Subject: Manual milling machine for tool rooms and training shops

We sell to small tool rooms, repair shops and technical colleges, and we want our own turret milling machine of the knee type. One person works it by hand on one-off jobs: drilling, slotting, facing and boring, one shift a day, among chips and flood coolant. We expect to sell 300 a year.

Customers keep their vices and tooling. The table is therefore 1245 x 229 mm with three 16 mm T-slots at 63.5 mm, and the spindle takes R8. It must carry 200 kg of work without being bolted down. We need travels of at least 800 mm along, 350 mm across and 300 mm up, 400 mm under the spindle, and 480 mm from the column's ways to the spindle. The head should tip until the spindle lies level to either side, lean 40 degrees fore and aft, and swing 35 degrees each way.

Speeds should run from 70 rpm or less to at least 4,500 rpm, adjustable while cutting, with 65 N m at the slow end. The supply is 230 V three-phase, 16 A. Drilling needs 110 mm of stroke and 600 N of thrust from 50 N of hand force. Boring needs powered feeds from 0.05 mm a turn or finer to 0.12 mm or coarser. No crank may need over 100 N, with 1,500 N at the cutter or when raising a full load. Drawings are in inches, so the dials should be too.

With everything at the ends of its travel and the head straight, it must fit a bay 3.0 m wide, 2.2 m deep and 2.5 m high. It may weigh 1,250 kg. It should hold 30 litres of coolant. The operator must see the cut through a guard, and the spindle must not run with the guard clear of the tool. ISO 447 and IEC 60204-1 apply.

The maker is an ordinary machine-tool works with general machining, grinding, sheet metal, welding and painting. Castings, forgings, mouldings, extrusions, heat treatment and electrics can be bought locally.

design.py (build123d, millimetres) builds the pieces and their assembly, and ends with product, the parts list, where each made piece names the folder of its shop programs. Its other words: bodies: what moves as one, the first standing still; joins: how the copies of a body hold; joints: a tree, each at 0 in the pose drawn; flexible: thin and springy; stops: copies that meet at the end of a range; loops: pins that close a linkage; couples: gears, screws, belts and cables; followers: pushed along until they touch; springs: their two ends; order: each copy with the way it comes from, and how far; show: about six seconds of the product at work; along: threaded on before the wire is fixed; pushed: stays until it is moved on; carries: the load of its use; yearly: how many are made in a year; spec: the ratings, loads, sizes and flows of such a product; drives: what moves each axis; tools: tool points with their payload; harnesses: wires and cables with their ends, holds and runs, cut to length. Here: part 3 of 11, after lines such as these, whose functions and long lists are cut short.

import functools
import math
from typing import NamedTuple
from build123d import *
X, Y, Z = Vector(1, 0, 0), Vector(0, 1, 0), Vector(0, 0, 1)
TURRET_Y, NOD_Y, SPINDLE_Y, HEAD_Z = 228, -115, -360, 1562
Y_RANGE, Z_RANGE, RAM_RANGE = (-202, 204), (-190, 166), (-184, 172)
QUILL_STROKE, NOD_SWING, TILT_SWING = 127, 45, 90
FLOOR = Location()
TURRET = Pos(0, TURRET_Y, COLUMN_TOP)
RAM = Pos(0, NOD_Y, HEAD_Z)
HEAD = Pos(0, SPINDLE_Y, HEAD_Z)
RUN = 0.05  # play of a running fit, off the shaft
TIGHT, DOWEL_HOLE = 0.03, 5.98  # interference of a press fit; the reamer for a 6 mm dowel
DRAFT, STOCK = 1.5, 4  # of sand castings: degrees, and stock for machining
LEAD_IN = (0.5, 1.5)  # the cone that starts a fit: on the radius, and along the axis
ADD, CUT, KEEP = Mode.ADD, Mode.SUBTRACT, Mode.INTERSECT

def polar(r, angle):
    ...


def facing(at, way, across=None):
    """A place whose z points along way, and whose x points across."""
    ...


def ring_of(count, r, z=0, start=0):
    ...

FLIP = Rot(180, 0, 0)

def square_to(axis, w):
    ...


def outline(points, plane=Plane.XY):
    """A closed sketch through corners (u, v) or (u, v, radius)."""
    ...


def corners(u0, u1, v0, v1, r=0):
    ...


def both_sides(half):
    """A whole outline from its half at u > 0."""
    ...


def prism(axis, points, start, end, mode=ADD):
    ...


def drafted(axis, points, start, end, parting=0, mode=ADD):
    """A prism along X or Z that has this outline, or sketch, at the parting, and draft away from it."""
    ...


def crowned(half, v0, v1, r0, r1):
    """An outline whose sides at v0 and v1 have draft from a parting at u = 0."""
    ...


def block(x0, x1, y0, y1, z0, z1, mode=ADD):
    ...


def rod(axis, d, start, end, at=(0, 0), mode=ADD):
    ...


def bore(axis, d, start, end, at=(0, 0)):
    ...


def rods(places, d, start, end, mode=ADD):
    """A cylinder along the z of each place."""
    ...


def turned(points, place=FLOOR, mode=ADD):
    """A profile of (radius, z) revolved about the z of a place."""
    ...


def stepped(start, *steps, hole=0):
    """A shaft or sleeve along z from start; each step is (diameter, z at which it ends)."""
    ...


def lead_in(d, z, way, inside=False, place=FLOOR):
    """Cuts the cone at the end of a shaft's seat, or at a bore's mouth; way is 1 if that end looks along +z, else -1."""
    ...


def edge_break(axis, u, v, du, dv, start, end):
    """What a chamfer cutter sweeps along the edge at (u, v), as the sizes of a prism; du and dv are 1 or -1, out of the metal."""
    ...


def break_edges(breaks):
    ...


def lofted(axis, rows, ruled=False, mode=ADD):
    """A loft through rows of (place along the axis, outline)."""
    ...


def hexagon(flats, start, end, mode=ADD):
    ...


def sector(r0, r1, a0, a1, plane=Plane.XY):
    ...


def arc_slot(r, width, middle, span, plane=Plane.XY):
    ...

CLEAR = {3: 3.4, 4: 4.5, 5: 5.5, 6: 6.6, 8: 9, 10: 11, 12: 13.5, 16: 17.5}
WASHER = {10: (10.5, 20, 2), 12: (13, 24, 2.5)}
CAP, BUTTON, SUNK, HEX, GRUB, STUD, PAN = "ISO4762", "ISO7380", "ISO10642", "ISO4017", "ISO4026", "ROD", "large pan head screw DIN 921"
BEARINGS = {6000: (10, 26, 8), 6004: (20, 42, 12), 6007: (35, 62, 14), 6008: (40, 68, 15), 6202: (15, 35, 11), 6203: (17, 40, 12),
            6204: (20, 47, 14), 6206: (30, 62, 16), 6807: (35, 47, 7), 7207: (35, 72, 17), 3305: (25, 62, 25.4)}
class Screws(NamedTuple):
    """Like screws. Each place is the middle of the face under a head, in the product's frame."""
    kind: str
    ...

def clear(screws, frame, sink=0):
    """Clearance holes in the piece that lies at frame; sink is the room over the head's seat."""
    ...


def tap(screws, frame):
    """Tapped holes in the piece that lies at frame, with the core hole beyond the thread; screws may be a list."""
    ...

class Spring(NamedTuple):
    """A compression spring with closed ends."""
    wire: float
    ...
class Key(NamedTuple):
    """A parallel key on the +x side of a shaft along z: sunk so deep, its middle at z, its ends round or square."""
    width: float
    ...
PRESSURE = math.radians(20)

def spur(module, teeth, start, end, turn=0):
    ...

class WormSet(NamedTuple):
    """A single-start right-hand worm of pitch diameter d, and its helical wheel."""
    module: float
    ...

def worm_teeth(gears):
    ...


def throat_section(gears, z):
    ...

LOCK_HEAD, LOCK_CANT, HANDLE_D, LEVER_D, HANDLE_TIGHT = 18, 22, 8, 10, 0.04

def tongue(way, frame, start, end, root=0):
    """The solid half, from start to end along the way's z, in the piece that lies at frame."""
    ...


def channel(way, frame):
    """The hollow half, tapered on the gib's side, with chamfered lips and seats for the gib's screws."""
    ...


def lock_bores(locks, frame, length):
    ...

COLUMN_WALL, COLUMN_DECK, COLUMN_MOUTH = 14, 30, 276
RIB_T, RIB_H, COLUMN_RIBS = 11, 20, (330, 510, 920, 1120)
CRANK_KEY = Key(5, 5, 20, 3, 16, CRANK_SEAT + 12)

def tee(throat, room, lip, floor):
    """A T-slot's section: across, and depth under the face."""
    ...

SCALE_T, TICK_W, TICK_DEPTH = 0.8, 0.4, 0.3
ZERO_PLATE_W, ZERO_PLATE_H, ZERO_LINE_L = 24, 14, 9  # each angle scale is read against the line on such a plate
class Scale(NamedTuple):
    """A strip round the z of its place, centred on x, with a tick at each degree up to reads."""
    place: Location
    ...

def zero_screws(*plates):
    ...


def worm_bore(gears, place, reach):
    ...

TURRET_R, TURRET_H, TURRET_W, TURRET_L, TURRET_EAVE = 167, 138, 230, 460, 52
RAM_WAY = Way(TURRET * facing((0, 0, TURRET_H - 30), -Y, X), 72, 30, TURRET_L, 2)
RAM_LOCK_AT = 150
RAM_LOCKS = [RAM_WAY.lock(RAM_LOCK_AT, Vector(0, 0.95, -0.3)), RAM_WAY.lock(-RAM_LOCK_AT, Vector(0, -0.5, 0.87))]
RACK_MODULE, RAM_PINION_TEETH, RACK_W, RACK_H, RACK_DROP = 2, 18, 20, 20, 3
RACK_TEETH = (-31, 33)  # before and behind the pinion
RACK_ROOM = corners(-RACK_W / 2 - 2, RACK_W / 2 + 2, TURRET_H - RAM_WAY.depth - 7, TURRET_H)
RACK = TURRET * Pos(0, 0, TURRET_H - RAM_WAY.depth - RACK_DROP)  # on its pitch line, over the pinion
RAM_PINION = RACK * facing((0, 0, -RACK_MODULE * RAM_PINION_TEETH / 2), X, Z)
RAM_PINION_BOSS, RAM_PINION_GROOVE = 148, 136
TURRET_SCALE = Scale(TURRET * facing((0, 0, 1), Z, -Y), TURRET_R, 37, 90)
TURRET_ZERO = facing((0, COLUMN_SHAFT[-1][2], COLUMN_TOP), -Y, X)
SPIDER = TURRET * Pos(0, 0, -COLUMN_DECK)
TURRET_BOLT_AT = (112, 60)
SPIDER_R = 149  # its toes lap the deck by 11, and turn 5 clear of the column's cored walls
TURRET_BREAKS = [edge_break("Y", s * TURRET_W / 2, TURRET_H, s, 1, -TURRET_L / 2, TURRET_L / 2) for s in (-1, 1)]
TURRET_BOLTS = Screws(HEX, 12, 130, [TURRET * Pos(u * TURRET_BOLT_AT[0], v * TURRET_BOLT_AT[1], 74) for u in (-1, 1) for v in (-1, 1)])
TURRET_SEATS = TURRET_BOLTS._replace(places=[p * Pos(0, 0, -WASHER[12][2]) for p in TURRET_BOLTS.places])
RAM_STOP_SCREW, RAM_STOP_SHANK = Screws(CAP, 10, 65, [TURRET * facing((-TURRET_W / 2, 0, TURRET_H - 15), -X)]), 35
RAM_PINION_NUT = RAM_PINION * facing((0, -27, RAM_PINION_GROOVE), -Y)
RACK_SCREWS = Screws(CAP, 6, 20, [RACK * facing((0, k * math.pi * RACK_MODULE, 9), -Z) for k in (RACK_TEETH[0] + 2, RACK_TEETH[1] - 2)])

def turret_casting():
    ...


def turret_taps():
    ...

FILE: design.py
def make_turret():
    pinion = TURRET.inverse() * RAM_PINION
    with BuildPart() as turret:
        add(turret_casting())
        turned([(0, -10), (COLUMN_MOUTH / 2 - RUN, -10), (COLUMN_MOUTH / 2 - RUN, 0), (TURRET_R, 0), (TURRET_R, TURRET_EAVE + 2.5), (TURRET_R + 13, TURRET_EAVE + 2.5),
                (TURRET_R + 13, 0), (TURRET_L, 0), (TURRET_L, TURRET_H), (0, TURRET_H)], mode=KEEP)
        channel(RAM_WAY, TURRET)
        prism("Y", RACK_ROOM, -TURRET_L, TURRET_L, CUT)
        break_edges(TURRET_BREAKS)
        rods([pinion], 16, -40, 0, CUT)
        rods([pinion], 42, -RACK_W / 2 - 2, TURRET_R, CUT)
        rods([pinion], 64, RAM_PINION_BOSS, TURRET_R + 5, CUT)
        rods([TURRET.inverse() * p for p in (RAM_PINION_NUT, *RAM_STOP_SCREW.places)], 18, 0, 60, CUT)
        rods(RAM_STOP_SCREW.within(TURRET), CLEAR[10], -RAM_STOP_SHANK, 0, CUT)
        lock_bores(RAM_LOCKS, TURRET, 40)
        clear(TURRET_SEATS, TURRET, sink=80)
        tap(turret_taps(), TURRET)
    return turret.part


def spider_casting():
    angle = math.degrees(math.atan2(TURRET_BOLT_AT[1], TURRET_BOLT_AT[0]))
    with BuildSketch() as cross:
        for s in (-1, 1):
            Rectangle(3 * SPIDER_R, 44, rotation=s * angle)
        Circle(SPIDER_R, mode=KEEP)
        Circle(55)
        fillet(cross.vertices().filter_by(lambda v: abs(math.hypot(v.X, v.Y) - 55) < 0.01 and abs(v.Y) > 1), 3)
    with BuildPart() as casting:
        drafted("Z", cross.sketch, -28, 3, 1.5)
    return casting.part


def make_spider():
    """Its four toes bear under the column's deck."""
    with BuildPart() as spider:
        add(spider_casting())
        split(bisect_by=Plane.XY, keep=Keep.BOTTOM)
        tap(TURRET_BOLTS, SPIDER)
    return spider.part


def make_ram_pinion():
    with BuildPart() as pinion:
        spur(RACK_MODULE, RAM_PINION_TEETH, -RACK_W / 2, RACK_W / 2)
        stepped(-36, (16 - RUN, 0), (28, 105), (42 - 2 * RUN, RAM_PINION_GROOVE - 3.1), (36, RAM_PINION_GROOVE + 3.1), (42 - 2 * RUN, RAM_PINION_BOSS), (26, 158))
        hexagon(19, 158, 176)
    return pinion.part


def rack_gaps(module, first, last):
    """The gaps of a rack as (along, height over the pitch line); there is one at 0."""
    pitch, lean = math.pi * module, math.tan(PRESSURE)
    side = [(pitch / 4 + 0.025 * module + h * lean, h) for h in (module, -1.25 * module)]
    return [(k * pitch + s * u, h) for k in range(first, last + 1) for s, (u, h) in zip((-1, -1, 1, 1), side + side[::-1])]


def make_ram_rack():
    gaps = rack_gaps(RACK_MODULE, *RACK_TEETH)
    start, end, back = gaps[0][0] - 1.5, gaps[-1][0] + 1.5, RACK_H - RACK_MODULE
    with BuildPart() as rack:
        prism("X", [(start, -RACK_MODULE), *[(u, -h) for u, h in gaps], (end, -RACK_MODULE), (end, back), (start, back)], -RACK_W / 2, RACK_W / 2)
        clear(RACK_SCREWS, RACK, sink=12)
    return rack.part


# ======================================================================== Ram and adapter

EAR_R, RAM_W, TONGUE_W, KNUCKLE_END, RAM_LUG, PIVOT_D = 90, 180, 90, 125, 820, 32
RAM_SIDE, RAM_PANEL = 86, 89
# Rows along the ram, from its pivot: y, half width, underside, top
RAM_ROWS = [(y, RAM_SIDE, -EAR_R - 6, top) for y, top in ((KNUCKLE_END - 5, 77), (250, 88), (380, 96), (500, 91), (635, 69))]
RAM_TAIL = [RAM_ROWS[-1], (762, 84, -67, 69)]
RAM_BREAKS = [sizes for s in (-1, 1) for sizes in (  # the flats and the ears
    edge_break("Y", s * RAM_SIDE, -EAR_R, s, -1, KNUCKLE_END + 1, RAM_TAIL[0][0]), *[edge_break("Y", s * RAM_W / 2, v * EAR_R, s, v, -20, KNUCKLE_END + 1) for v in (-1, 1)])]
RAM_WALL, RAM_RIBS, RAM_PRINTS, RAM_VENT_Z = 13, (335, 540), (230, 450), -36
RAM_SOLE, RAM_LOCK_LAP = -EAR_R - RAM_WAY.depth, 13
# At each end of the travel the dovetail still reaches so far past both locks
RAM_TONGUE_Y = [TURRET_Y - NOD_Y - end + s * (RAM_LOCK_AT + RAM_LOCK_LAP) for s, end in zip((-1, 1), RAM_RANGE[::-1])]
RACK_GROOVE, RACK_GROOVE_FLOOR = corners(-RACK_W / 2 - 1, RACK_W / 2 + 1, 136, 562, 6), RAM_SOLE + RACK_H - RACK_MODULE - RACK_DROP
STOP_GROOVE = corners(TURRET_Y - NOD_Y - RAM_RANGE[1] - 5, TURRET_Y - NOD_Y - RAM_RANGE[0] + 5, RAM_SOLE + 9, RAM_SOLE + 21, 4)
FLANGE_R, ADAPTER_FACE, ADAPTER_BACK = 100, -142, -93
SPIGOT_D, SPIGOT_L, T_BOLT_R, T_SLOT_LIP = 88, 28, 78, 12
RING_SLOT = [(T_BOLT_R + u, depth) for u, depth in tee(14, 24, T_SLOT_LIP, T_SLOT_LIP + 9)]
FLANGE_STOCK = [(0, -10), (FLANGE_R + 5, -10), (FLANGE_R + 5, 19), (FLANGE_R, 19), (FLANGE_R, 0), (0, 0)]
NOD_GEARS, TILT_GEARS = WormSet(2, 88, 24, 36, 20), WormSet(2, 40, 24, 36, 16)
WORM_REACH, TILT_PLANE, NOD_BOLT_R, SECTOR_SEAT = 90, -102, 64, 76
SECTOR_SPAN, SECTOR_LUG = 16.5 * 360 / NOD_GEARS.teeth, 60
SPIGOT_SEAT = TILT_PLANE + TILT_GEARS.face / 2 + 2
NOD_AXIS = RAM * facing((0, 0, 0), X, Y)
NOD_WORM = RAM * facing((0, NOD_GEARS.apart, 0), Z, -Y)
TILT_WHEEL = RAM * facing((0, TILT_PLANE, 0), Y, Z)
TILT_WORM = RAM * facing((0, TILT_PLANE, TILT_GEARS.apart), X, -Z)
NOD_SCALE = Scale(RAM * facing((RAM_W / 2 - 2, 0, 0), -X, -Y), EAR_R, 20, 45)
# The nod is read through a notch in the right side of the adapter's flange, the tilt so many degrees right of the top, clear of the feed's bowl
NOD_NOTCH, NOD_NOTCH_X, TILT_ZERO_ANGLE = corners(ADAPTER_BACK - 24, ADAPTER_BACK + 10, -22, 22, 6), 80, 40
NOD_ZERO = RAM * facing((NOD_NOTCH_X, ADAPTER_BACK, 0), X, -Z)
TILT_ZERO = RAM * Rot(0, TILT_ZERO_ANGLE, 0) * Pos(0, ADAPTER_FACE, FLANGE_R - 2)
TILT_SCALE = Scale(RAM * Rot(0, TILT_ZERO_ANGLE, 0) * facing((0, ADAPTER_FACE + 0.5, 0), Y, Z), FLANGE_R, 16, 90)
ZERO_PLATES = [TURRET_ZERO, NOD_ZERO, TILT_ZERO]
# The T-bolts go in from behind, by a hole that leaves the slot 6.5 of its walls to hold their heads; a plug M33 x 1.5 then makes the floor good
SLOT_PLUG, SLOT_PLUG_D, SLOT_PLUG_L = RAM * facing((-T_BOLT_R, ADAPTER_FACE + T_SLOT_LIP + 9, 0), Y), 33, 15
SLOT_PLUG_DEPTH, SLOT_PLUG_RUN_OUT = ADAPTER_BACK - ADAPTER_FACE - T_SLOT_LIP - 9, 2.5

NOD_BOLTS = Screws(HEX, 12, 170, [NOD_AXIS * p for p in ring_of(3, NOD_BOLT_R, RAM_W / 2 + WASHER[12][2])])
EYE_BOLT = Screws(STUD, 20, 30, [RAM * Pos(0, 250, 85)])  # the hole by which the machine is lifted
MOTOR_CABLE_D, THIN_CABLE_D, CLIP_T, CLIP_REACH = 8.5, 4.3, 1.5, 13
RAM_CLIPS = [*[RAM * facing((-RAM_SIDE, y, -52), -X, -Z) for y in (300, 450, 600)],  # motor cable
             *[RAM * facing((-x, y, -30), -X, Z) for x, y in ((RAM_SIDE, 200), (RAM_PANEL, 400), (RAM_SIDE, 600))]]  # head cable
SECTOR_SCREWS = Screws(CAP, 6, 16, [NOD_AXIS * Rot(0, 0, s * SECTOR_LUG) * facing((SECTOR_SEAT + 4, 0, 0), X) for s in (-1, 1)])
TILT_WHEEL_SCREWS = Screws(CAP, 8, 25, [TILT_WHEEL * p for p in ring_of(3, 22, -0.5)])
# Three dowels take the head's moment, 250 N m at 90 degrees; each place lies in the joint
TILT_DOWEL, TILT_DOWELS = (8, 24), [TILT_WHEEL * p for p in ring_of(3, 22, ADAPTER_FACE + SPIGOT_L - TILT_PLANE, 60)]
TILT_DOWEL_HOLE = 8.03  # the reamer for the wheel, which slides onto them


def clip_screws(clips):
    return Screws(BUTTON, 5, 8, [p * Pos(CLIP_REACH, 0, CLIP_T) for p in clips])


def ram_rows(rows, wall=0, sole=0):
    return [(y, crowned(w - wall, low + wall + sole, top - wall, 3, max(26 - wall, 3))) for y, w, low, top in rows]


def knuckle(r, end):
    with BuildSketch() as side:
        with BuildLine():
            Polyline((0, -r), (end, -r), (end, r), (0, r))
            ThreePointArc((0, r), (-r, 0), (0, -r))
        make_face()
    return side.sketch


def ram_fork(inset=0):
    """The room of the adapter's tongue, seen along x."""
    with BuildSketch(Plane.YZ) as side:
        Circle(EAR_R + 3 - inset)
        add(outline(corners(-EAR_R - 10, 62 - inset, -EAR_R - 10, EAR_R + 10)))
    return side.sketch


@functools.cache
def ram_core():
    """The hollow with its ring ribs, the eye bolt's boss and three openings."""
    hollow = [(KNUCKLE_END + 15, *RAM_ROWS[0][1:]), *RAM_ROWS[1:], (735, 84, -73, 69)]
    with BuildPart() as core:
        lofted("Y", ram_rows(hollow, RAM_WALL, 5), ruled=True)
        for y in RAM_RIBS:
            block(-RAM_W, RAM_W, y, y + RIB_T, -RAM_W, RAM_W, CUT)
        lofted("Y", ram_rows(hollow, RAM_WALL + RIB_H, 5), ruled=True)
        rods(EYE_BOLT.within(RAM), 50, -46, 5, CUT)
        rod("Y", 40, 700, RAM_TAIL[1][0], (0, RAM_VENT_Z))
        rods([Pos(0, y, 0) for y in RAM_PRINTS], 60, RAM_SOLE - 10, -60)
    return core.part


@functools.cache
def ram_casting():
    with BuildPart() as lug:
        prism("Z", corners(-62, 62, 680, RAM_LUG + 62, 61), -10, 70)
        drafted("X", corners(670, RAM_LUG + 70, -9, 67), -62, 62, mode=KEEP)
    with BuildPart() as casting:
        lofted("Y", ram_rows(RAM_TAIL), ruled=True)
        drafted("X", corners(0, RAM_TAIL[1][0] - 1, -RAM_W, RAM_W), -RAM_W, RAM_W, mode=KEEP)
        lofted("Y", ram_rows(RAM_ROWS))
        add(lug.part)
        drafted("X", knuckle(EAR_R + 5, KNUCKLE_END + 2), -RAM_W / 2 - 3, RAM_W / 2 + 3)
        drafted("X", corners(RAM_TONGUE_Y[0] - 5, RAM_TONGUE_Y[1] + 5, RAM_SOLE - 5, -76), -RAM_WAY.half - STOCK, RAM_WAY.half + STOCK)
        for s in (-1, 1):  # raised name panels
            drafted("X", [(182, 60, 10), (250, -38, 10), (548, -38, 10), (480, 60, 10)], *sorted((s * 80, s * RAM_PANEL)), s * 80)
        add(ram_core(), mode=CUT)
        extrude(ram_fork(STOCK), TONGUE_W / 2 - STOCK, both=True, mode=CUT)
    return casting.part


def ram_taps():
    far_ear = Screws(HEX, 12, NOD_BOLTS.length - 120, [p * Pos(0, 0, -120) for p in NOD_BOLTS.places])
    return [far_ear, EYE_BOLT, RACK_SCREWS, clip_screws(RAM_CLIPS), SCALE_SCREWS._replace(places=NOD_SCALE.screws())]


def make_ram():
    middle = TURRET_Y - NOD_Y
    with BuildPart() as faces:
        extrude(Plane.YZ * knuckle(EAR_R, KNUCKLE_END + 5), RAM_W / 2, both=True)
        block(-RAM_W / 2, RAM_W / 2, KNUCKLE_END + 5, RAM_LUG + 70, -EAR_R, RAM_W)
        tongue(RAM_WAY, RAM, middle - RAM_TONGUE_Y[1], middle - RAM_TONGUE_Y[0])
    with BuildPart() as ram:
        add(ram_casting())
        add(faces.part, mode=KEEP)
        break_edges(RAM_BREAKS)
        bore("Z", 22, -10, 70, (0, RAM_LUG))
        # fork for the adapter's tongue
        extrude(ram_fork(), TONGUE_W / 2, both=True, mode=CUT)
        bore("X", PIVOT_D, -RAM_W / 2, RAM_W / 2)
        clear(NOD_BOLTS._replace(length=RAM_W / 2), RAM)
        worm_bore(NOD_GEARS, RAM.inverse() * NOD_WORM, WORM_REACH)
        # grooves for the rack and the stop screw
        prism("Z", RACK_GROOVE, RAM_SOLE, RACK_GROOVE_FLOOR, CUT)
        prism("X", STOP_GROOVE, -80, -48, CUT)
        rods(EYE_BOLT.within(RAM), 42, 0, 10, CUT)
        tap(ram_taps(), RAM)
    return ram.part


def make_cable_clip(d):
    eye = d / 2 + CLIP_T
    with BuildPart() as clip:
        rod("Y", 2 * eye, -6, 6, (0, eye))
        block(0, CLIP_REACH + 6, -6, 6, 0, CLIP_T)
        bore("Y", d, -6, 6, (0, eye))
        bore("Z", CLEAR[5], 0, CLIP_T, (CLIP_REACH, 0))
    return clip.part


def make_pivot_pin():
    end, free, tight = RAM_W / 2, (PIVOT_D - RUN) / 2, (PIVOT_D + TIGHT) / 2
    with BuildPart() as pin:
        turned([(0, -end), (free, -end), (free, TONGUE_W / 2 + 2), (tight, TONGUE_W / 2 + 5), (tight, end), (20, end), (20, end + 4), (0, end + 4)])
        chamfer(pin.edges().group_by(Axis.Z)[0] + pin.edges().group_by(Axis.Z)[-1], 1.5)
    return pin.part


def adapter_casting():
    half = TONGUE_W / 2
    with BuildPart() as casting:
        turned([(0, -8), (FLANGE_R + 3, -8), (FLANGE_R + 3, 17), (FLANGE_R - 0.5, 18), (FLANGE_R - 0.5, 60), (0, 60)], facing((0, ADAPTER_FACE, 0), Y, -Z))
        drafted("X", corners(ADAPTER_FACE - 5.5, ADAPTER_BACK + 1, -RAM_W, RAM_W), -RAM_W, RAM_W, mode=KEEP)
        turned([(0, -half - 3), (EAR_R - 2, -half - 3), (EAR_R - 0.5, 0), (EAR_R - 2, half + 3), (0, half + 3)], facing((0, 0, 0), X, -Y))
        drafted("X", corners(ADAPTER_BACK - 5, 0, -72, 72), 1 - half, half - 1)
        turned([(0, -42), (21.5, -42), (22.8, 0), (20.3, WORM_REACH + 3), (0, WORM_REACH + 3)], RAM.inverse() * TILT_WORM)
        bore("Y", SPIGOT_D - 2 * STOCK, ADAPTER_FACE - 8, SPIGOT_SEAT - 3)
        for s in (-1, 1):  # a web between hub and rim
            turned([(22, half + 3), (24, 10, 5), (50, 10, 5), (52, half + 3)], facing((0, 0, 0), s * X, Y), CUT)
    return casting.part


def nod_slot(k, plane):
    return arc_slot(NOD_BOLT_R, 12.4, 120 * k, 2 * NOD_SWING - 0.3, plane)


def sector_seat(plane):
    return sector(SECTOR_SEAT, EAR_R + 2, -72, 72, plane)


def make_adapter():
    face, half = facing((0, ADAPTER_FACE, 0), Y), (TONGUE_W - RUN) / 2
    worm = RAM.inverse() * TILT_WORM
    with BuildPart() as adapter:
        add(adapter_casting())
        turned(FLANGE_STOCK, face, CUT)
        for s in (-1, 1):
            bore("X", 2 * EAR_R + 2, s * half, s * FLANGE_R)
        bore("X", PIVOT_D, -half, half)
        for k in range(3):
            extrude(nod_slot(k, square_to("X", -half)), 2 * half, dir=X, mode=CUT)
        extrude(sector_seat(Plane.YZ), 15, both=True, mode=CUT)
        prism("X", NOD_NOTCH, NOD_NOTCH_X, FLANGE_R, CUT)
        # ring T-slot 14
        turned(RING_SLOT, face, CUT)
        rods([RAM.inverse() * SLOT_PLUG], SLOT_PLUG_D, 0, SLOT_PLUG_DEPTH + 5, CUT)
        rods([RAM.inverse() * SLOT_PLUG], SLOT_PLUG_D - 1.5, -SLOT_PLUG_RUN_OUT, 0, CUT)
        bore("Y", SPIGOT_D, ADAPTER_FACE, SPIGOT_SEAT)
        worm_bore(TILT_GEARS, worm, WORM_REACH)
        rods([worm], 44, WORM_REACH, WORM_REACH + 20, CUT)
        tap([SECTOR_SCREWS, zero_screws(NOD_ZERO)], RAM)
        tap(SCALE_SCREWS._replace(places=TILT_SCALE.screws()), RAM)
    return adapter.part


def sector_blank():
    """It has a lug at each end."""
    with BuildSketch() as blank:
        add(sector(SECTOR_SEAT, EAR_R + RUN, -SECTOR_SPAN, SECTOR_SPAN))
        with Locations(*[Rot(0, 0, s * SECTOR_LUG) * Pos(SECTOR_SEAT + 14, s * 8) for s in (-1, 1)]):
            Rectangle(20, 30, mode=CUT)
    return blank.sketch


def make_nod_sector():
    with BuildPart() as wheel:
        worm_teeth(NOD_GEARS)
        extrude(sector_blank(), NOD_GEARS.face, both=True, mode=KEEP)
        clear(SECTOR_SCREWS, NOD_AXIS)
    return wheel.part


def make_tilt_wheel():
    """Throated and hardened: the head's 253 N m at 90 degrees press its flanks with 1150 N/mm2 at most."""
    with BuildPart() as wheel:
        loft([throat_section(TILT_GEARS, k * TILT_GEARS.face / 4) for k in range(-2, 3)])
        rod("Z", 66, ADAPTER_FACE + SPIGOT_L - TILT_PLANE, 0)
        bore("Z", 16, -20, 20)
        clear(TILT_WHEEL_SCREWS, TILT_WHEEL, sink=10)
        rods([TILT_WHEEL.inverse() * p for p in TILT_DOWELS], TILT_DOWEL_HOLE, 0, TILT_DOWEL[1], CUT)
    return wheel.part


SCALE_SCREWS = Screws(BUTTON, 3, 6, [p for scale in (TURRET_SCALE, NOD_SCALE, TILT_SCALE) for p in scale.screws()])


# ======================================================================== Quill and spindle
# In the head's frame the spindle is the z axis, and z = 0 is the tilt centre.

QUILL_D, QUILL_Z, NOSE_Z, NOSE_D, SPINDLE_TOP = 85.7, (-190, 124), -212, 47.6, 400
R8_MOUTH, R8_TAPER, R8_CONE, R8_BORE, R8_LENGTH = 31.75, 16.85, 23.8, 24.13, 101.6  # R8 spindle
DRAWBAR_D, DRAWBAR_PITCH, DRAWBAR_END, DRAWBAR_TOP = 11.11, 1.27, -130, 543  # 7/16-20 UNF
QUILL_PLAY = 0.015  # the housing is honed to its quill
NOSE_BEARINGS, SPACER_L, TAIL_BEARING = -178, 40, 98
QUILL_BORE, TAIL_SEAT = 60, TAIL_BEARING - 3  # the tail bearing floats
OUTER_SPACER, INNER_SPACER = (62, 72 - RUN), (35 + RUN, 45)
NOSE_STACK = NOSE_BEARINGS + SPACER_L + 2 * BEARINGS[7207][2]
NOSE_SEATS = [HEAD * Pos(0, 0, z) for z in (NOSE_BEARINGS, NOSE_STACK - BEARINGS[7207][2])]
SPINDLE_RELIEF = (NOSE_BEARINGS + BEARINGS[7207][2] + 3, NOSE_STACK - BEARINGS[7207][2] - 3)  # between the seats; 3 of each centre the spacer
SPLINE, SPLINE_ROOT, SPLINE_NECK = (23, 28, 6), 22, (TAIL_BEARING + 17, TAIL_BEARING + 24)  # ISO 14, six splines
QUILL_MODULE, QUILL_PINION_TEETH, RACK_LINE, PINION_Z = 1.5, 18, 41, -16
PINION_AT = (RACK_LINE + QUILL_MODULE * QUILL_PINION_TEETH / 2, PINION_Z)
STOP_Y, STOP_BLOCK_Z, STOP_NECK_Z, STOP_FLAT, STOP_RECESS = -66, (40, 62), (40, 58), -41.5, -48
STOP_SEAT_Z = (STOP_NECK_Z[0] - 0.2, STOP_NECK_Z[1])  # the block bears on the upper wall of its seat in the quill
QUILL_RACK, NOSE_THREAD, SPINDLE_BORE = (-3, 29), 76, 12
SKIRT_R, SKIRT_T, SKIRT_SPAN, SKIRT_Z, SKIRT_LAG = 43.1, 0.6, 150, (50, QUILL_Z[1] + 0.5), 64
SKIRT_PIN = facing((SKIRT_R + 0.5, 0, QUILL_Z[1] - 4), X)
QUILL_FELT = (31, 62 + 2 * TIGHT, 4)  # strains the oil that drips from the take-off worm to the spindle's bearings
DRAWBAR_SOCKET, DRAWBAR_PIN = 40, facing((-11, 0, SPINDLE_TOP + 22), X)

STOP_BLOCK_SCREW = Screws(CAP, 8, 16, [HEAD * facing((0, STOP_FLAT - 8, sum(STOP_BLOCK_Z) / 2), -Y)])
COLLET_PIN = Screws(GRUB, 3, 6, [HEAD * facing((R8_BORE / 2 + 4.8, 0, NOSE_Z + 75), X)])
NOSE_CAP_SCREW = Screws(GRUB, 4, 4, [HEAD * facing((0, NOSE_THREAD / 2 + 4, QUILL_Z[0] + 6), Y)])  # locks the nose cap


def r8_radius(depth):
    return R8_MOUTH / 2 - depth * math.tan(math.radians(R8_TAPER / 2))


def splines(start, end, play=0, mode=ADD):
    minor, major, width = SPLINE
    with BuildSketch(Plane.XY.offset(start)) as section:
        for k in range(3):
            Rectangle(2 * major, width + play, rotation=30 + 60 * k)
        Circle(major / 2 + play, mode=KEEP)
        Circle(minor / 2 + play)
    extrude(section.sketch, end - start, dir=Z, mode=mode)

def spindle_blank():
    throat = (R8_MOUTH - R8_BORE) / 2 / math.tan(math.radians(R8_TAPER / 2))
    with BuildPart() as blank:
        stepped(NOSE_Z, (NOSE_D, NOSE_BEARINGS - 2), (44, NOSE_BEARINGS), (35, NOSE_STACK + 14), (33, TAIL_BEARING), (30, SPLINE_NECK[0]),
                (SPLINE_ROOT - 0.5, SPLINE_NECK[1]), (SPLINE[1], SPINDLE_TOP), hole=SPINDLE_BORE)
        turned([(0, NOSE_Z), (R8_MOUTH / 2, NOSE_Z), (R8_BORE / 2, NOSE_Z + throat), (R8_BORE / 2, NOSE_Z + R8_LENGTH + 4), (0, NOSE_Z + R8_LENGTH + 4)], mode=CUT)
        start, end = SPINDLE_RELIEF[0] + LEAD_IN[1], SPINDLE_RELIEF[1] - LEAD_IN[1]
        turned(corners(35 / 2 - LEAD_IN[0], 20, start, end), mode=CUT)
        for d, z, way in ((35, start, 1), (35, end, -1), (35, NOSE_STACK + 14, 1), (30, SPLINE_NECK[0], 1), (SPLINE[1], SPINDLE_TOP, 1)):
            lead_in(d, z, way)
    return blank.part


def spline_gap():
    """The section of the gap on +x: half the width of its floor, and its flanks at 30 degrees."""
    floor = SPLINE_ROOT / 2 * math.tan(math.radians(30)) - SPLINE[2] / 2 / math.cos(math.radians(30))
    return [(SPLINE_ROOT / 2 + h, s * (floor + h * math.tan(math.radians(30)))) for s, h in ((-1, 0), (-1, 4), (1, 4), (1, 0))]


def make_spindle():
    with BuildPart() as spindle:
        add(spindle_blank())
        for place in ring_of(6, 0, SPLINE_NECK[1]):
            extrude(outline(spline_gap(), Plane(place)), SPINDLE_TOP, dir=Z, mode=CUT)
        rods(COLLET_PIN.within(HEAD), 3, -6, 1, CUT)
    return spindle.part


def make_collet():
    with BuildPart() as collet:
        turned([(6.35, -2.5), (13, -2.5), (R8_MOUTH / 2, 0), (r8_radius(R8_CONE), R8_CONE), (11.5, R8_CONE), (11.5, 68), (12.05, 68), (12.05, R8_LENGTH),
                (DRAWBAR_D / 2, R8_LENGTH), (DRAWBAR_D / 2, 76), (6.35, 76)])
        block(10, 13, -2, 2, 55, R8_LENGTH, CUT)
        with Locations(*ring_of(3, 11, 20, 60)):
            Box(12, 1, 50, mode=CUT)
    return collet.part


def make_drawbar():
    with BuildPart() as bar:
        rod("Z", DRAWBAR_D, DRAWBAR_END, SPINDLE_TOP + DRAWBAR_SOCKET - 2)
        rods([DRAWBAR_PIN], 5, 0, 22, CUT)
    return bar.part


def make_drawbar_head():
    with BuildPart() as head:
        rod("Z", 22, SPINDLE_TOP, DRAWBAR_TOP - 24)
        hexagon(19, DRAWBAR_TOP - 24, DRAWBAR_TOP)
        bore("Z", DRAWBAR_D - TIGHT, SPINDLE_TOP, SPINDLE_TOP + DRAWBAR_SOCKET)
        rods([DRAWBAR_PIN], 5, -1, 23, CUT)
    return head.part


def make_quill():
    low, top = QUILL_Z
    gaps = [(RACK_LINE + h, PINION_Z + u) for u, h in rack_gaps(QUILL_MODULE, *QUILL_RACK)]
    with BuildPart() as quill:
        rod("Z", QUILL_D - QUILL_PLAY, low, top)
        turned([(0, low), (NOSE_THREAD / 2, low), (NOSE_THREAD / 2, NOSE_BEARINGS), (36, NOSE_BEARINGS), (36, NOSE_STACK), (QUILL_BORE / 2, NOSE_STACK),
                (QUILL_BORE / 2, TAIL_SEAT), (31, TAIL_SEAT), (31, top), (0, top)], mode=CUT)
        for z, way in ((low, -1), (top, 1)):
            lead_in(QUILL_D - QUILL_PLAY, z, way)
        lead_in(72, NOSE_BEARINGS, -1, inside=True)
        lead_in(62, top, 1, inside=True)
        prism("X", [*gaps, (50, gaps[-1][1]), (50, gaps[0][1])], -30, 30, CUT)
        block(-20, 20, -50, STOP_FLAT, *STOP_SEAT_Z, CUT)
        rods(STOP_BLOCK_SCREW.within(HEAD), 8, -22, 0, CUT)
        rods([SKIRT_PIN], 3, -9, 0, CUT)
        rods(NOSE_CAP_SCREW.within(HEAD), 4, -5, 2, CUT)
    return quill.part


def make_quill_skirt():
    """Clings to its recess. The quill's pin draws it down over the slot of the depth stop, and lifts it again."""
    pin = SKIRT_PIN.position.Z
    with BuildPart() as skirt:
        extrude(sector(SKIRT_R, SKIRT_R + SKIRT_T, -90 - SKIRT_SPAN, SKIRT_SPAN - 90, Plane.XY.offset(SKIRT_Z[0])), SKIRT_Z[1] - SKIRT_Z[0], dir=Z)
        prism("X", corners(-1.8, 1.8, pin - SKIRT_LAG - 1.8, pin + 1.8, 1.7), 0, 50, CUT)
        block(-11, 11, -50, 0, SKIRT_Z[0], STOP_NECK_Z[1] + 0.5, CUT)
    return skirt.part


def make_nose_cap():
    """Screws into the quill, M76 x 1.5, and clamps the outer rings."""
    low = QUILL_Z[0]
    with BuildPart() as cap:
        stepped(low - 9, (82, low - 0.3), (NOSE_THREAD - 2.2, low + 2), (NOSE_THREAD, NOSE_BEARINGS - 2.5), (71, NOSE_BEARINGS), hole=NOSE_D + 0.6)
        bore("Z", 60, NOSE_BEARINGS - 3, NOSE_BEARINGS)
        rods(ring_of(2, 33), 5, low - 9, low - 4, CUT)
    return cap.part


def make_stop_block():
    with BuildPart() as stop:
        prism("Z", both_sides([(10, STOP_FLAT), (10, -51, 6.5), (14, -55), (14, STOP_Y - 14, 12)]), *STOP_BLOCK_Z)
        bore("Z", 12.5, *STOP_BLOCK_Z, (0, STOP_Y))
        block(-20, 20, STOP_RECESS - 0.5, STOP_FLAT, STOP_NECK_Z[1], STOP_BLOCK_Z[1], CUT)
        clear(STOP_BLOCK_SCREW, HEAD, sink=35)
        rods([HEAD.inverse() * LIFTER_PIN], LIFTER[0], -4, 8, CUT)
    return stop.part


# ======================================================================== Layout of the power feed
# Worm on the spindle 17 : 1, bevels 25 : 17, sliding gears 2 : 1, 1 : 1 or 1 : 2, reversing bevels 25 : 17, worm 30 : 1
# and the quill's pinion give 0.038, 0.077 and 0.154 mm a turn.

TAKE_OFF, TAKE_OFF_Z = WormSet(1.25, 17, 39, 12, 10), 141
FEED_GEARS, FEED_X = WormSet(1.5, 30, 19, 24, 14), -92
FEED_BEVEL_MODULE, FEED_PINION_TEETH, FEED_BEVEL_TEETH = 1.25, 17, 25
FEED_PINION_END, FEED_BEVEL_BACK, FEED_BEVEL_HUB, FEED_CLIP_Z = 26, 14, 22, 22.3  # from the apex
CHANGE_MODULE, CHANGE_TEETH, CHANGE_FACE, CHANGE_STEP, CLUSTER_Z, HEX_SHAFT = 1, (16, 24, 32), 4, 13.5, 92, 8
CHANGE_ANGLE = 9 * 360 / FEED_BEVEL_TEETH
CHANGE_OFFSET = polar(CHANGE_MODULE * CHANGE_TEETH[1], CHANGE_ANGLE)
INPUT_AT, OUTPUT_AT = (FEED_X - CHANGE_OFFSET[0], -TAKE_OFF.apart), (FEED_X, CHANGE_OFFSET[1] - TAKE_OFF.apart)
FEED_SIDE, FEED_COVER_T, WELL_D, WELL_FLOOR = -122, 9, 35, 73


# ======================================================================== Selector cranks
# Three alike: speed range, feed engagement, feed rate. z = 0 is the housing's face; x is the middle of the swing.

SELECTOR_SWING, SELECTOR_D, SELECTOR_HOLE, SELECTOR_THROW, INDEX_R, INDEX_LIFT = 130, 54, 32, 10, 20, 3.5
RANGE_ANGLE, RANGE_R, RANGE_Z = 20, 122, 188
RANGE_THROW, RANGE_PIN_L, RANGE_LEAD = 13, 7, 22  # its crank leads the lever, so that neutral takes 8 of the 22 mm shift
ENGAGE_ANGLE, ENGAGE_THROW, ENGAGE_PIN_L, SELECTOR_DEPTH = -52, 7, 18, 14
ENGAGE_PIN = polar(ENGAGE_THROW, SELECTOR_SWING / 2)[1]
ENGAGE_SHIFT = 2 * ENGAGE_PIN / math.sin(math.radians(ENGAGE_ANGLE))
RANGE_HIGH, RANGE_LOW = (polar(RANGE_THROW, RANGE_LEAD + s * SELECTOR_SWING / 2)[1] for s in (1, -1))
RANGE_SHIFT, RATE_SHIFT = RANGE_HIGH - RANGE_LOW, 2 * polar(SELECTOR_THROW, SELECTOR_SWING / 2)[1]
SELECTORS = [HEAD * Rot(0, 0, RANGE_ANGLE) * facing((RANGE_R, 0, RANGE_Z), X, Y), HEAD * Rot(0, 0, ENGAGE_ANGLE) * facing((104, 0, 136), X, -Z),
             HEAD * facing((FEED_SIDE - FEED_COVER_T, OUTPUT_AT[1], CLUSTER_Z), -X, Y)]
SELECTED = [p * Rot(0, 0, SELECTOR_SWING / 2) for p in SELECTORS]
RANGE_CRANK = SELECTED[0] * Rot(0, 0, RANGE_LEAD)
SELECTOR_PIN = facing((0, -10, 12), Y)
SELECTOR_SCREWS = Screws(SUNK, 4, 12, [p * Pos(*polar(21.5, a), 6) for p in SELECTORS for a in (125, 235)])


def make_selector_plate():
    """The index pin runs in its groove, and drops into a hole at each end and in the middle."""
    with BuildPart() as plate:
        stepped(-8, (SELECTOR_HOLE - RUN, 0), (SELECTOR_D, 6), hole=12)
        extrude(arc_slot(INDEX_R, 4.1, 0, SELECTOR_SWING, Plane.XY.offset(4)), 2, dir=Z, mode=CUT)
        rods([Pos(*polar(INDEX_R, s * SELECTOR_SWING / 2)) for s in (-1, 0, 1)], 4.05, 0, 5, CUT)
        clear(SELECTOR_SCREWS, SELECTORS[0])
    return plate.part


def make_selector_shaft(depth, throw=SELECTOR_THROW, pin=5, lead=0):
    """Its crank pin starts depth under the housing's face, and leads the lever by so many degrees."""
    with BuildPart() as shaft:
        stepped(-depth, (14, -8.1), (12 - RUN, 18))
        prism("Z", corners(-7.5, throw + 5, -7.5, 7.5, 7), -depth, 5 - depth)
        rod("Z", 8 - RUN, -depth - pin, -depth, (throw, 0))
        rods([Rot(0, 0, -lead) * SELECTOR_PIN], 4, 0, 20, CUT)
    return shaft.part


def make_selector_lever():
    with BuildPart() as lever:
        prism("Z", corners(-10, INDEX_R + 9, -10, 10, 9), 6.1, 18)
        bore("Z", 12, 6, 18)
        bore("Z", 8, 6, 18, (INDEX_R, 0))
        rods([SELECTOR_PIN], 4, -1, 21, CUT)
    return lever.part


def make_index_body():
    with BuildPart() as body:
        rod("Z", 8, 7, 18)
        hexagon(10, 18, 23)
        bore("Z", 4.05, 7, 23)
    return body.part


def make_index_knob():
    with BuildPart() as knob:
        turned([(0, 1), (2, 1), (2, 23), (5, 23), (5, 27), (9, 29), (9, 36, 4), (0, 36)])
    return knob.part


# ======================================================================== Quill housing and feeds

HOUSING_FOOT, BARREL_R, BOWL_R, BOWL_Z, PAD_Y = -151, 58, 102, (101, 167), -62
FRONT_PAD_W = 60  # a flat pad runs down the front of gear housing and bowl
HEAD_FACE = NOD_Y + ADAPTER_FACE - SPINDLE_Y
T_BOLT_SEAT, T_BOLT_L = -35, 170
T_BOLTS = [HEAD * facing((0, T_BOLT_SEAT, 0), -Y, X) * p for p in ring_of(4, T_BOLT_R, 0, 45)]
LOWER_LUG, UPPER_LUG = (-142, -120), (STOP_BLOCK_Z[1], 97)
STOP_NUT_Z, STOP_LOCK_NUT = STOP_BLOCK_Z[0] - QUILL_STROKE - 18, (12, 35, 10)
DEPTH_SCALE = HEAD * facing((-28, PAD_Y, STOP_NUT_Z + 18), -Y, X)
QUILL_PINION = HEAD * facing((0, *PINION_AT), X, -Y)
SPRING_BOSS, SPRING_FLOOR, HUB_X = 95, 66, (106, 123)
CLOCK_W, CLOCK_T, CLOCK_COILS = 25, 0.7, 14  # 1.7 N m with the quill up, against 1.6 of its weight; 2.5 N m and 1230 N/mm2 with it down
CLUTCH_FACE, CLUTCH_END, CLUTCH_BORE, CLUTCH_THROW, CLUTCH_DOGS, RAMP_DEPTH, RAMP = -118, -153, 16, 4, 6, 3, 30
OVERLOAD_SPRING, OVERLOAD_SEAT, CLUTCH_RING_W = Spring(3, 32, 3, 39, 24), 22, 12  # slips at 600 to 900 N on the quill
CLUTCH_RING_Z, CLUTCH_RING_RIM = OVERLOAD_SEAT + OVERLOAD_SPRING.fitted_length, 2.9
HUB_PIN = QUILL_PINION * facing((-20, 0, 111), X)
# The lever's boss drives the hub by a pin. Pulled out against its spring it turns freely, and drops into any of twelve holes
HUB_D, HUB_HOLES, HUB_HOLE_R, HUB_HOLE_D, DRIVE_PIN = 62, 12, 24, 6.2, (6, 16)
BOSS_END, BOSS_BORE, BOSS_PULL, BOSS_SPRING = 149, 14, 5, Spring(1.2, 17, 4, 26, 15)
BOSS_SPRING_SEAT = BOSS_END + BOSS_PULL - BOSS_SPRING.fitted_length
# The lever leans forward, and outward past the tilt worm and the guard
QUILL_LEVER_L, QUILL_LEVER_CANT, QUILL_LEVER_LEAN = 205, 25, 55
LEVER_BOSS = QUILL_PINION * Rot(0, 0, QUILL_LEVER_LEAN - 90)
QUILL_LEVER = LEVER_BOSS * Pos(13, 0, 132.5) * Rot(0, 90 - QUILL_LEVER_CANT, 0)
LEVER_SPOT_D, LEVER_SEAT_L = 14, 16.5  # the lever's hole starts from a spot face
HUB_HOLE_PLACES, DRIVE_PIN_SEAT = ring_of(HUB_HOLES, HUB_HOLE_R, HUB_X[1], QUILL_LEVER_LEAN), Pos(-HUB_HOLE_R, 0, HUB_X[1])
FEED_FRONT, WHEEL_SEAT, FEED_CAP_D, REVERSE_THROW = -58, 133, 36, 3
FEED_WHEEL = HEAD * facing((FEED_X, *PINION_AT), -X, Z)
FEED_WORM = HEAD * facing((FEED_X, PINION_AT[0], PINION_Z + FEED_GEARS.apart), -Y, -Z)
FEED_REACH = PINION_AT[0] - FEED_FRONT
# A ball thrust bearing behind the worm takes the down feed, 540 N at the clutch's limit
THRUST_BEARING, THRUST_WASHER_T, FEED_SHOULDER, FEED_TAIL = (10, 18, 5.5), 1.6, -FEED_GEARS.length / 2 - 2, -30
THRUST_SEAT, THRUST_HOLE = FEED_SHOULDER - THRUST_BEARING[2], THRUST_BEARING[1] - 0.02  # the housing washer is lightly pressed in
HANDWHEEL = FEED_WORM * Pos(0, 0, WHEEL_SEAT)
REVERSE_DETENT, DETENT_BALL_D, DETENT_BALL_Z = HANDWHEEL * facing((0, -3.1, -7), -Y), 2.5, 0.53
WHEEL_DETENT, WHEEL_DIMPLE = HANDWHEEL * facing((0, 7, -7), Y), 2.4  # the handwheel pulls off, for a spanner to reach the nut behind it
WHEEL_SLOT = Key(4, 7, 12, 6, 24, -11)
REVERSE_Z = PINION_AT[0] - OUTPUT_AT[1]  # the reversing bevels' apex, along the feed worm
REVERSE = FEED_WORM * Pos(0, 0, REVERSE_Z)
REVERSE_PIN = facing((0, -9, 0), Y)
BOWL_FLOOR, CARRIER_TOP = BOWL_Z[0] + 10, TAKE_OFF_Z - 9
HANDWHEEL_GRIP = HANDWHEEL * Pos(-42, 0, 10)
FEED_COVER = SELECTORS[2] * Pos(0, 0, -FEED_COVER_T)
CLUTCH_KEY = CRANK_KEY._replace(z=-122)
SLIDING_KEY = CLUTCH_KEY._replace(width=CLUTCH_KEY.width + RUN)
QUILL_LOCK_L = 105
LOCK_SLEEVES = HEAD * facing((50, 37, -105), -Y, X)
QUILL_LOCK = LOCK_SLEEVES * Rot(0, 0, 45)
FRONT_SLEEVE, REAR_SLEEVE = (40, QUILL_LOCK_L - LOCK_HEAD, 10.5), (2, 34, 10)
LAMP = HEAD * Pos(-114, 65, 42)
GUARD_Y, GUARD_BRACKET_Z = -138, (4, 32)
TOP_BOLT_R, TOP_BOLT_DEPTH = 86, 17
TOP_BOLT_AT = [polar(TOP_BOLT_R, a) for a in (0, 140, 240)]  # the rear one stands beside the neck, where a spanner reaches its nut
REAR_NUT_X, REAR_NUT_Y = TOP_BOLT_AT[1]
WORM_BUSHES = [NOD_WORM * Pos(0, 0, WORM_REACH), TILT_WORM * Pos(0, 0, WORM_REACH)]

# The feed's trip. Pulled out by its knob, the cam rod rocks the clutch lever, and the plunger drops behind it.
# At depth the stop block pushes the depth screw down; the trip lever lifts the plunger, and the rod's spring opens the clutch.
# At the top the stop block's pin lifts the plunger by the pin in its tail. By hand, the trip lever's tab is pressed up.
TRIP_ARMS, TRIP_LIFT, TRIP_T, TRIP_EYE, TRIP_SLOT, PLUNGER_D, CAM_ROD_D, TRIP_BITE, CAM_ROD_Z = (11, 22), 3, 4, 4.1, 5, 10, 8, 2, -24
TRIP = HEAD * Pos(0, STOP_Y, -135) * Rot(0, 0, 145)
TRIP_PIVOT, TRIP_PLUNGER = TRIP * facing((TRIP_ARMS[0], 0, 0), -Y, X), TRIP * Pos(sum(TRIP_ARMS), 0, 4)
TRIP_SWING, TRIP_PLAY = math.degrees(math.asin(TRIP_LIFT / TRIP_ARMS[1])), TRIP_LIFT * TRIP_ARMS[0] / TRIP_ARMS[1]
PLUNGER_X, PLUNGER_Y, TRIP_Z = (HEAD.inverse() * TRIP_PLUNGER).position
PLUNGER_L, DEPTH_SCREW_TOP = CAM_ROD_Z + 14 - TRIP_Z, UPPER_LUG[1] - 12
TRIP_TAB, TRIP_SPARE, PLUNGER_TAIL_D, LIFTER, TAIL_PIN_Z = 82, 0.4, 6, (3, 26), UPPER_LUG[0] - 3
PLUNGER_PIN = HEAD * facing((PLUNGER_X, PLUNGER_Y + 2.5, TAIL_PIN_Z), -Y, X)
LIFTER_PIN = HEAD * facing((-7.5, STOP_Y - 2, TAIL_PIN_Z - LIFTER[0]), -X, Y)
PLUNGER_SPRING, CAM_ROD_SPRING = Spring(0.8, 9, 9, 36, 25), Spring(1.2, 11, 10, 48, 35)
PLUNGER_ROOF = PLUNGER_L + PLUNGER_SPRING.fitted_length
CAM_ROD, CAM_ROD_LUG = HEAD * facing((0, PLUNGER_Y - (PLUNGER_D + CAM_ROD_D) / 2 + TRIP_BITE, CAM_ROD_Z), X, Y), (-88, -78)
CAM_ROD_CLIP = CAM_ROD_LUG[1] + CAM_ROD_SPRING.fitted_length
LEVER_ARMS, LEVER_ANGLE, LEVER_T = (48, 56), 20, 10
CLUTCH_LEVER = Pos((FEED_WHEEL * Pos(0, 0, CLUTCH_RING_Z + CLUTCH_RING_W / 2)).position) * Rot(0, 0, LEVER_ANGLE - 90) * Pos(LEVER_ARMS[0], 0, 0)
LEVER_SWING = LEVER_ANGLE - math.degrees(math.asin(math.sin(math.radians(LEVER_ANGLE)) - CLUTCH_THROW / LEVER_ARMS[0]))
CAM_ROD_THROW, LEVER_NOSE = CLUTCH_THROW * LEVER_ARMS[1] / LEVER_ARMS[0], (CLUTCH_LEVER * Pos(LEVER_ARMS[1], 0, 0)).position.X
CAM_ROD_END = PLUNGER_X + CAM_ROD_THROW - 4.05
LEVER_PIVOT, FORK_PINS = CLUTCH_LEVER * Pos(0, 0, 4) * FLIP, [CLUTCH_LEVER * p * Pos(-LEVER_ARMS[0], 0, 16.5) for p in (FLOOR, FLIP)]
# Two posts in the bowl hold the gear housing's dowels. Through one, a tube leads oil onto the take-off worm; it runs on down to the quill's felt
BOWL_POSTS, BOWL_POST_R, HOUSING_DOWEL, BOWL_DOWEL_DEPTH = (60, 270), 88, (6, 20), 13
BOWL_DOWELS = [HEAD * Pos(*polar(BOWL_POST_R, a), BOWL_Z[1]) for a in BOWL_POSTS]
SPINDLE_OILER = HEAD * Rot(0, 0, BOWL_POSTS[0]) * facing((BOWL_R - 0.5, 0, TAKE_OFF_Z - 3.5), X)
OILER_L, OIL_PIPE_L, OIL_PIPE_BORE, OIL_PIPE_HOLE = 6, 73, 3, 5
# A wick in the tube's end holds the day's oil back, and wipes it onto the thread at every turn
WORM_WICK, WORM_WICK_L = SPINDLE_OILER * Pos(0, 0, TAKE_OFF.d / 2 + TAKE_OFF.module + 0.5 - BOWL_R), 15
# Ball oilers of quill, feed worm, feed gears and spindle, each with the depth of its way
OILERS = [(HEAD * facing((0.5 - BARREL_R, 0, -105), -X), 18), (FEED_WORM * Rot(0, 0, 45) * facing((-19.5, 0, 14), -X), 10), (HEAD * facing((0, BOWL_R - 0.5, 150), Y), 12),
          (SPINDLE_OILER, 7)]

# Three studs are locked into the gear housing; with their nuts off, the whole drive top lifts from the quill housing
TOP_BOLTS = Screws(STUD, 8, 95, [HEAD * Pos(*at, BOWL_Z[1] + TOP_BOLT_DEPTH) for at in TOP_BOLT_AT])
TOP_BOLT_ENDS = Screws(STUD, 8, TOP_BOLT_DEPTH, [HEAD * Pos(*at, BOWL_Z[1]) * FLIP for at in TOP_BOLT_AT])
BOWL_CLIP = HEAD * Rot(0, 0, 240) * facing((BOWL_R, CLIP_REACH, 125), X, -Y)  # of the guard sensor's lead
TOP_NUTS = [HEAD * Pos(*at, BOWL_Z[0]) * FLIP for at in TOP_BOLT_AT]
SPRING_CUP_SCREWS = Screws(SUNK, 5, 20, [QUILL_PINION * p for p in ring_of(2, 36, SPRING_BOSS + 10, 90)])
CLUTCH_COVER_SCREWS = Screws(SUNK, 4, 16, [FEED_WHEEL * p for p in ring_of(2, 31, FEED_X - CLUTCH_FACE + 6, 90)])
CLUTCH_SCREW = Screws(PAN, 8, 12, [QUILL_PINION * Pos(0, 0, CLUTCH_END) * FLIP])
BOSS_SCREW = CLUTCH_SCREW._replace(places=[QUILL_PINION * Pos(0, 0, BOSS_END + BOSS_PULL)])
FEED_COVER_SCREWS = Screws(SUNK, 4, 16, [FEED_COVER * Pos(u * 26, v * 20, FEED_COVER_T) for u in (-1, 1) for v in (-1, 1)])
FEED_COVER_TAPS = SELECTOR_SCREWS._replace(length=16, places=SELECTOR_SCREWS.places[-2:])  # tapped through
CARRIER_SCREWS = Screws(CAP, 6, 25, [HEAD * Pos(*polar(53, a), CARRIER_TOP - 7) for a in (0, 90, 155)])
DEPTH_SCALE_SCREWS = Screws(BUTTON, 3, 6, [DEPTH_SCALE * Pos(0, y, SCALE_T) for y in (-8, QUILL_STROKE + 8)])
GUARD_BRACKET_SCREWS = Screws(CAP, 6, 30, [HEAD * facing((29, PAD_Y - 20, z), -Y) for z in (11, 25)])
HOUSING_TAPS = [TILT_WHEEL_SCREWS, SPRING_CUP_SCREWS, CLUTCH_COVER_SCREWS, FEED_COVER_SCREWS, CARRIER_SCREWS, DEPTH_SCALE_SCREWS, GUARD_BRACKET_SCREWS,
                SELECTOR_SCREWS._replace(places=SELECTOR_SCREWS.places[2:4]), Screws(STUD, 5, 9.5, [LEVER_PIVOT]), Screws(STUD, 10, 12, [LAMP * facing((0, 0, 0), -X)]),
                clip_screws([BOWL_CLIP]), zero_screws(TILT_ZERO)]
FEED_WORM_Z, INPUT_FLOOR = PINION_Z + FEED_GEARS.apart, CLUSTER_Z - CHANGE_STEP - CHANGE_FACE / 2 - 0.1
# Bores, spot faces and drilled holes of the quill housing: place, diameter, and from where to where along its z
HOUSING_BORES = [(HEAD.inverse() * place, *row) for place, *rows in (
    (HEAD, (146, BOWL_Z[1], BOWL_FLOOR), (2 * (SKIRT_R + SKIRT_T) - 0.2, BOWL_FLOOR, SKIRT_Z[0] + SKIRT_LAG - QUILL_STROKE - 1)),
    (HEAD * Pos(-46, -49), (26, BOWL_Z[1], BOWL_FLOOR)),
    (HEAD * Pos(*INPUT_AT), (WELL_D, BOWL_Z[1], INPUT_FLOOR), (8, INPUT_FLOOR, WELL_FLOOR - 10)),
    (HEAD * Pos(*OUTPUT_AT), (WELL_D, BOWL_Z[1], WELL_FLOOR), (BEARINGS[6000][1], WELL_FLOOR, FEED_WORM_Z + FEED_PINION_END), (24, WELL_FLOOR, FEED_WORM_Z)),
    (QUILL_PINION, (88, SPRING_BOSS + 12, SPRING_BOSS), (62, SPRING_BOSS, SPRING_FLOOR), (31, SPRING_FLOOR, -14),
     (74, CLUTCH_FACE - 8, CLUTCH_FACE), (52, CLUTCH_FACE, FEED_X + 10), (20, FEED_X + 10, 0)),
    (FEED_WORM, (50, FEED_REACH + 6, FEED_REACH), (FEED_CAP_D - 1.5, FEED_REACH, REVERSE_Z - FEED_BEVEL_BACK - RUN),
     (23, REVERSE_Z, FEED_SHOULDER - THRUST_WASHER_T), (THRUST_HOLE, REVERSE_Z, THRUST_SEAT), (THRUST_BEARING[0], REVERSE_Z, FEED_TAIL - 1.5)),
    (QUILL_LOCK, (22, 90, -6)), (SELECTORS[1], (SELECTOR_D + 8, 5, 0), (SELECTOR_HOLE, 0, -20)), (LAMP * facing((0, 0, 0), -X), (26, 5, 0)),
    *[(place, (30, 40, 0)) for place in T_BOLTS], (HEAD * Pos(0, STOP_Y), (12, HOUSING_FOOT, LOWER_LUG[1]), (10, UPPER_LUG[0], DEPTH_SCREW_TOP + TRIP_PLAY)),
    (TILT_ZERO * Pos(0, -ZERO_PLATE_H / 2), (30, 5, 0)), (CAM_ROD, (CAM_ROD_D, CAM_ROD_LUG[0] - 1, CAM_ROD_END))) for row in rows]
HOUSING_HOLES = [(HEAD.inverse() * place, *row) for place, *rows in (
    (TRIP_PLUNGER, (PLUNGER_D, HOUSING_FOOT - TRIP_Z, PLUNGER_ROOF), (PLUNGER_TAIL_D + 0.5, BOWL_FLOOR - TRIP_Z, PLUNGER_ROOF - 2)), (TRIP_PIVOT, (4, -36, 11)),
    *[(place, (CLEAR[12], 0, T_BOLT_SEAT - HEAD_FACE - 1)) for place in T_BOLTS], *[(place, (6, 3, -depth)) for place, depth in OILERS],
    (SPINDLE_OILER, (OIL_PIPE_HOLE, 3, -26))) for row in rows]
# Its holes that are reamed 0.01 under the dowel that is pressed in: mouth, diameter and depth
HOUSING_SOCKETS = [(HEAD.inverse() * place, d - 0.01, depth) for places, d, depth in (
    (BOWL_DOWELS, HOUSING_DOWEL[0], BOWL_DOWEL_DEPTH + 1), (TILT_DOWELS, TILT_DOWEL[0], TILT_DOWEL[1] / 2 + 1)) for place in places]
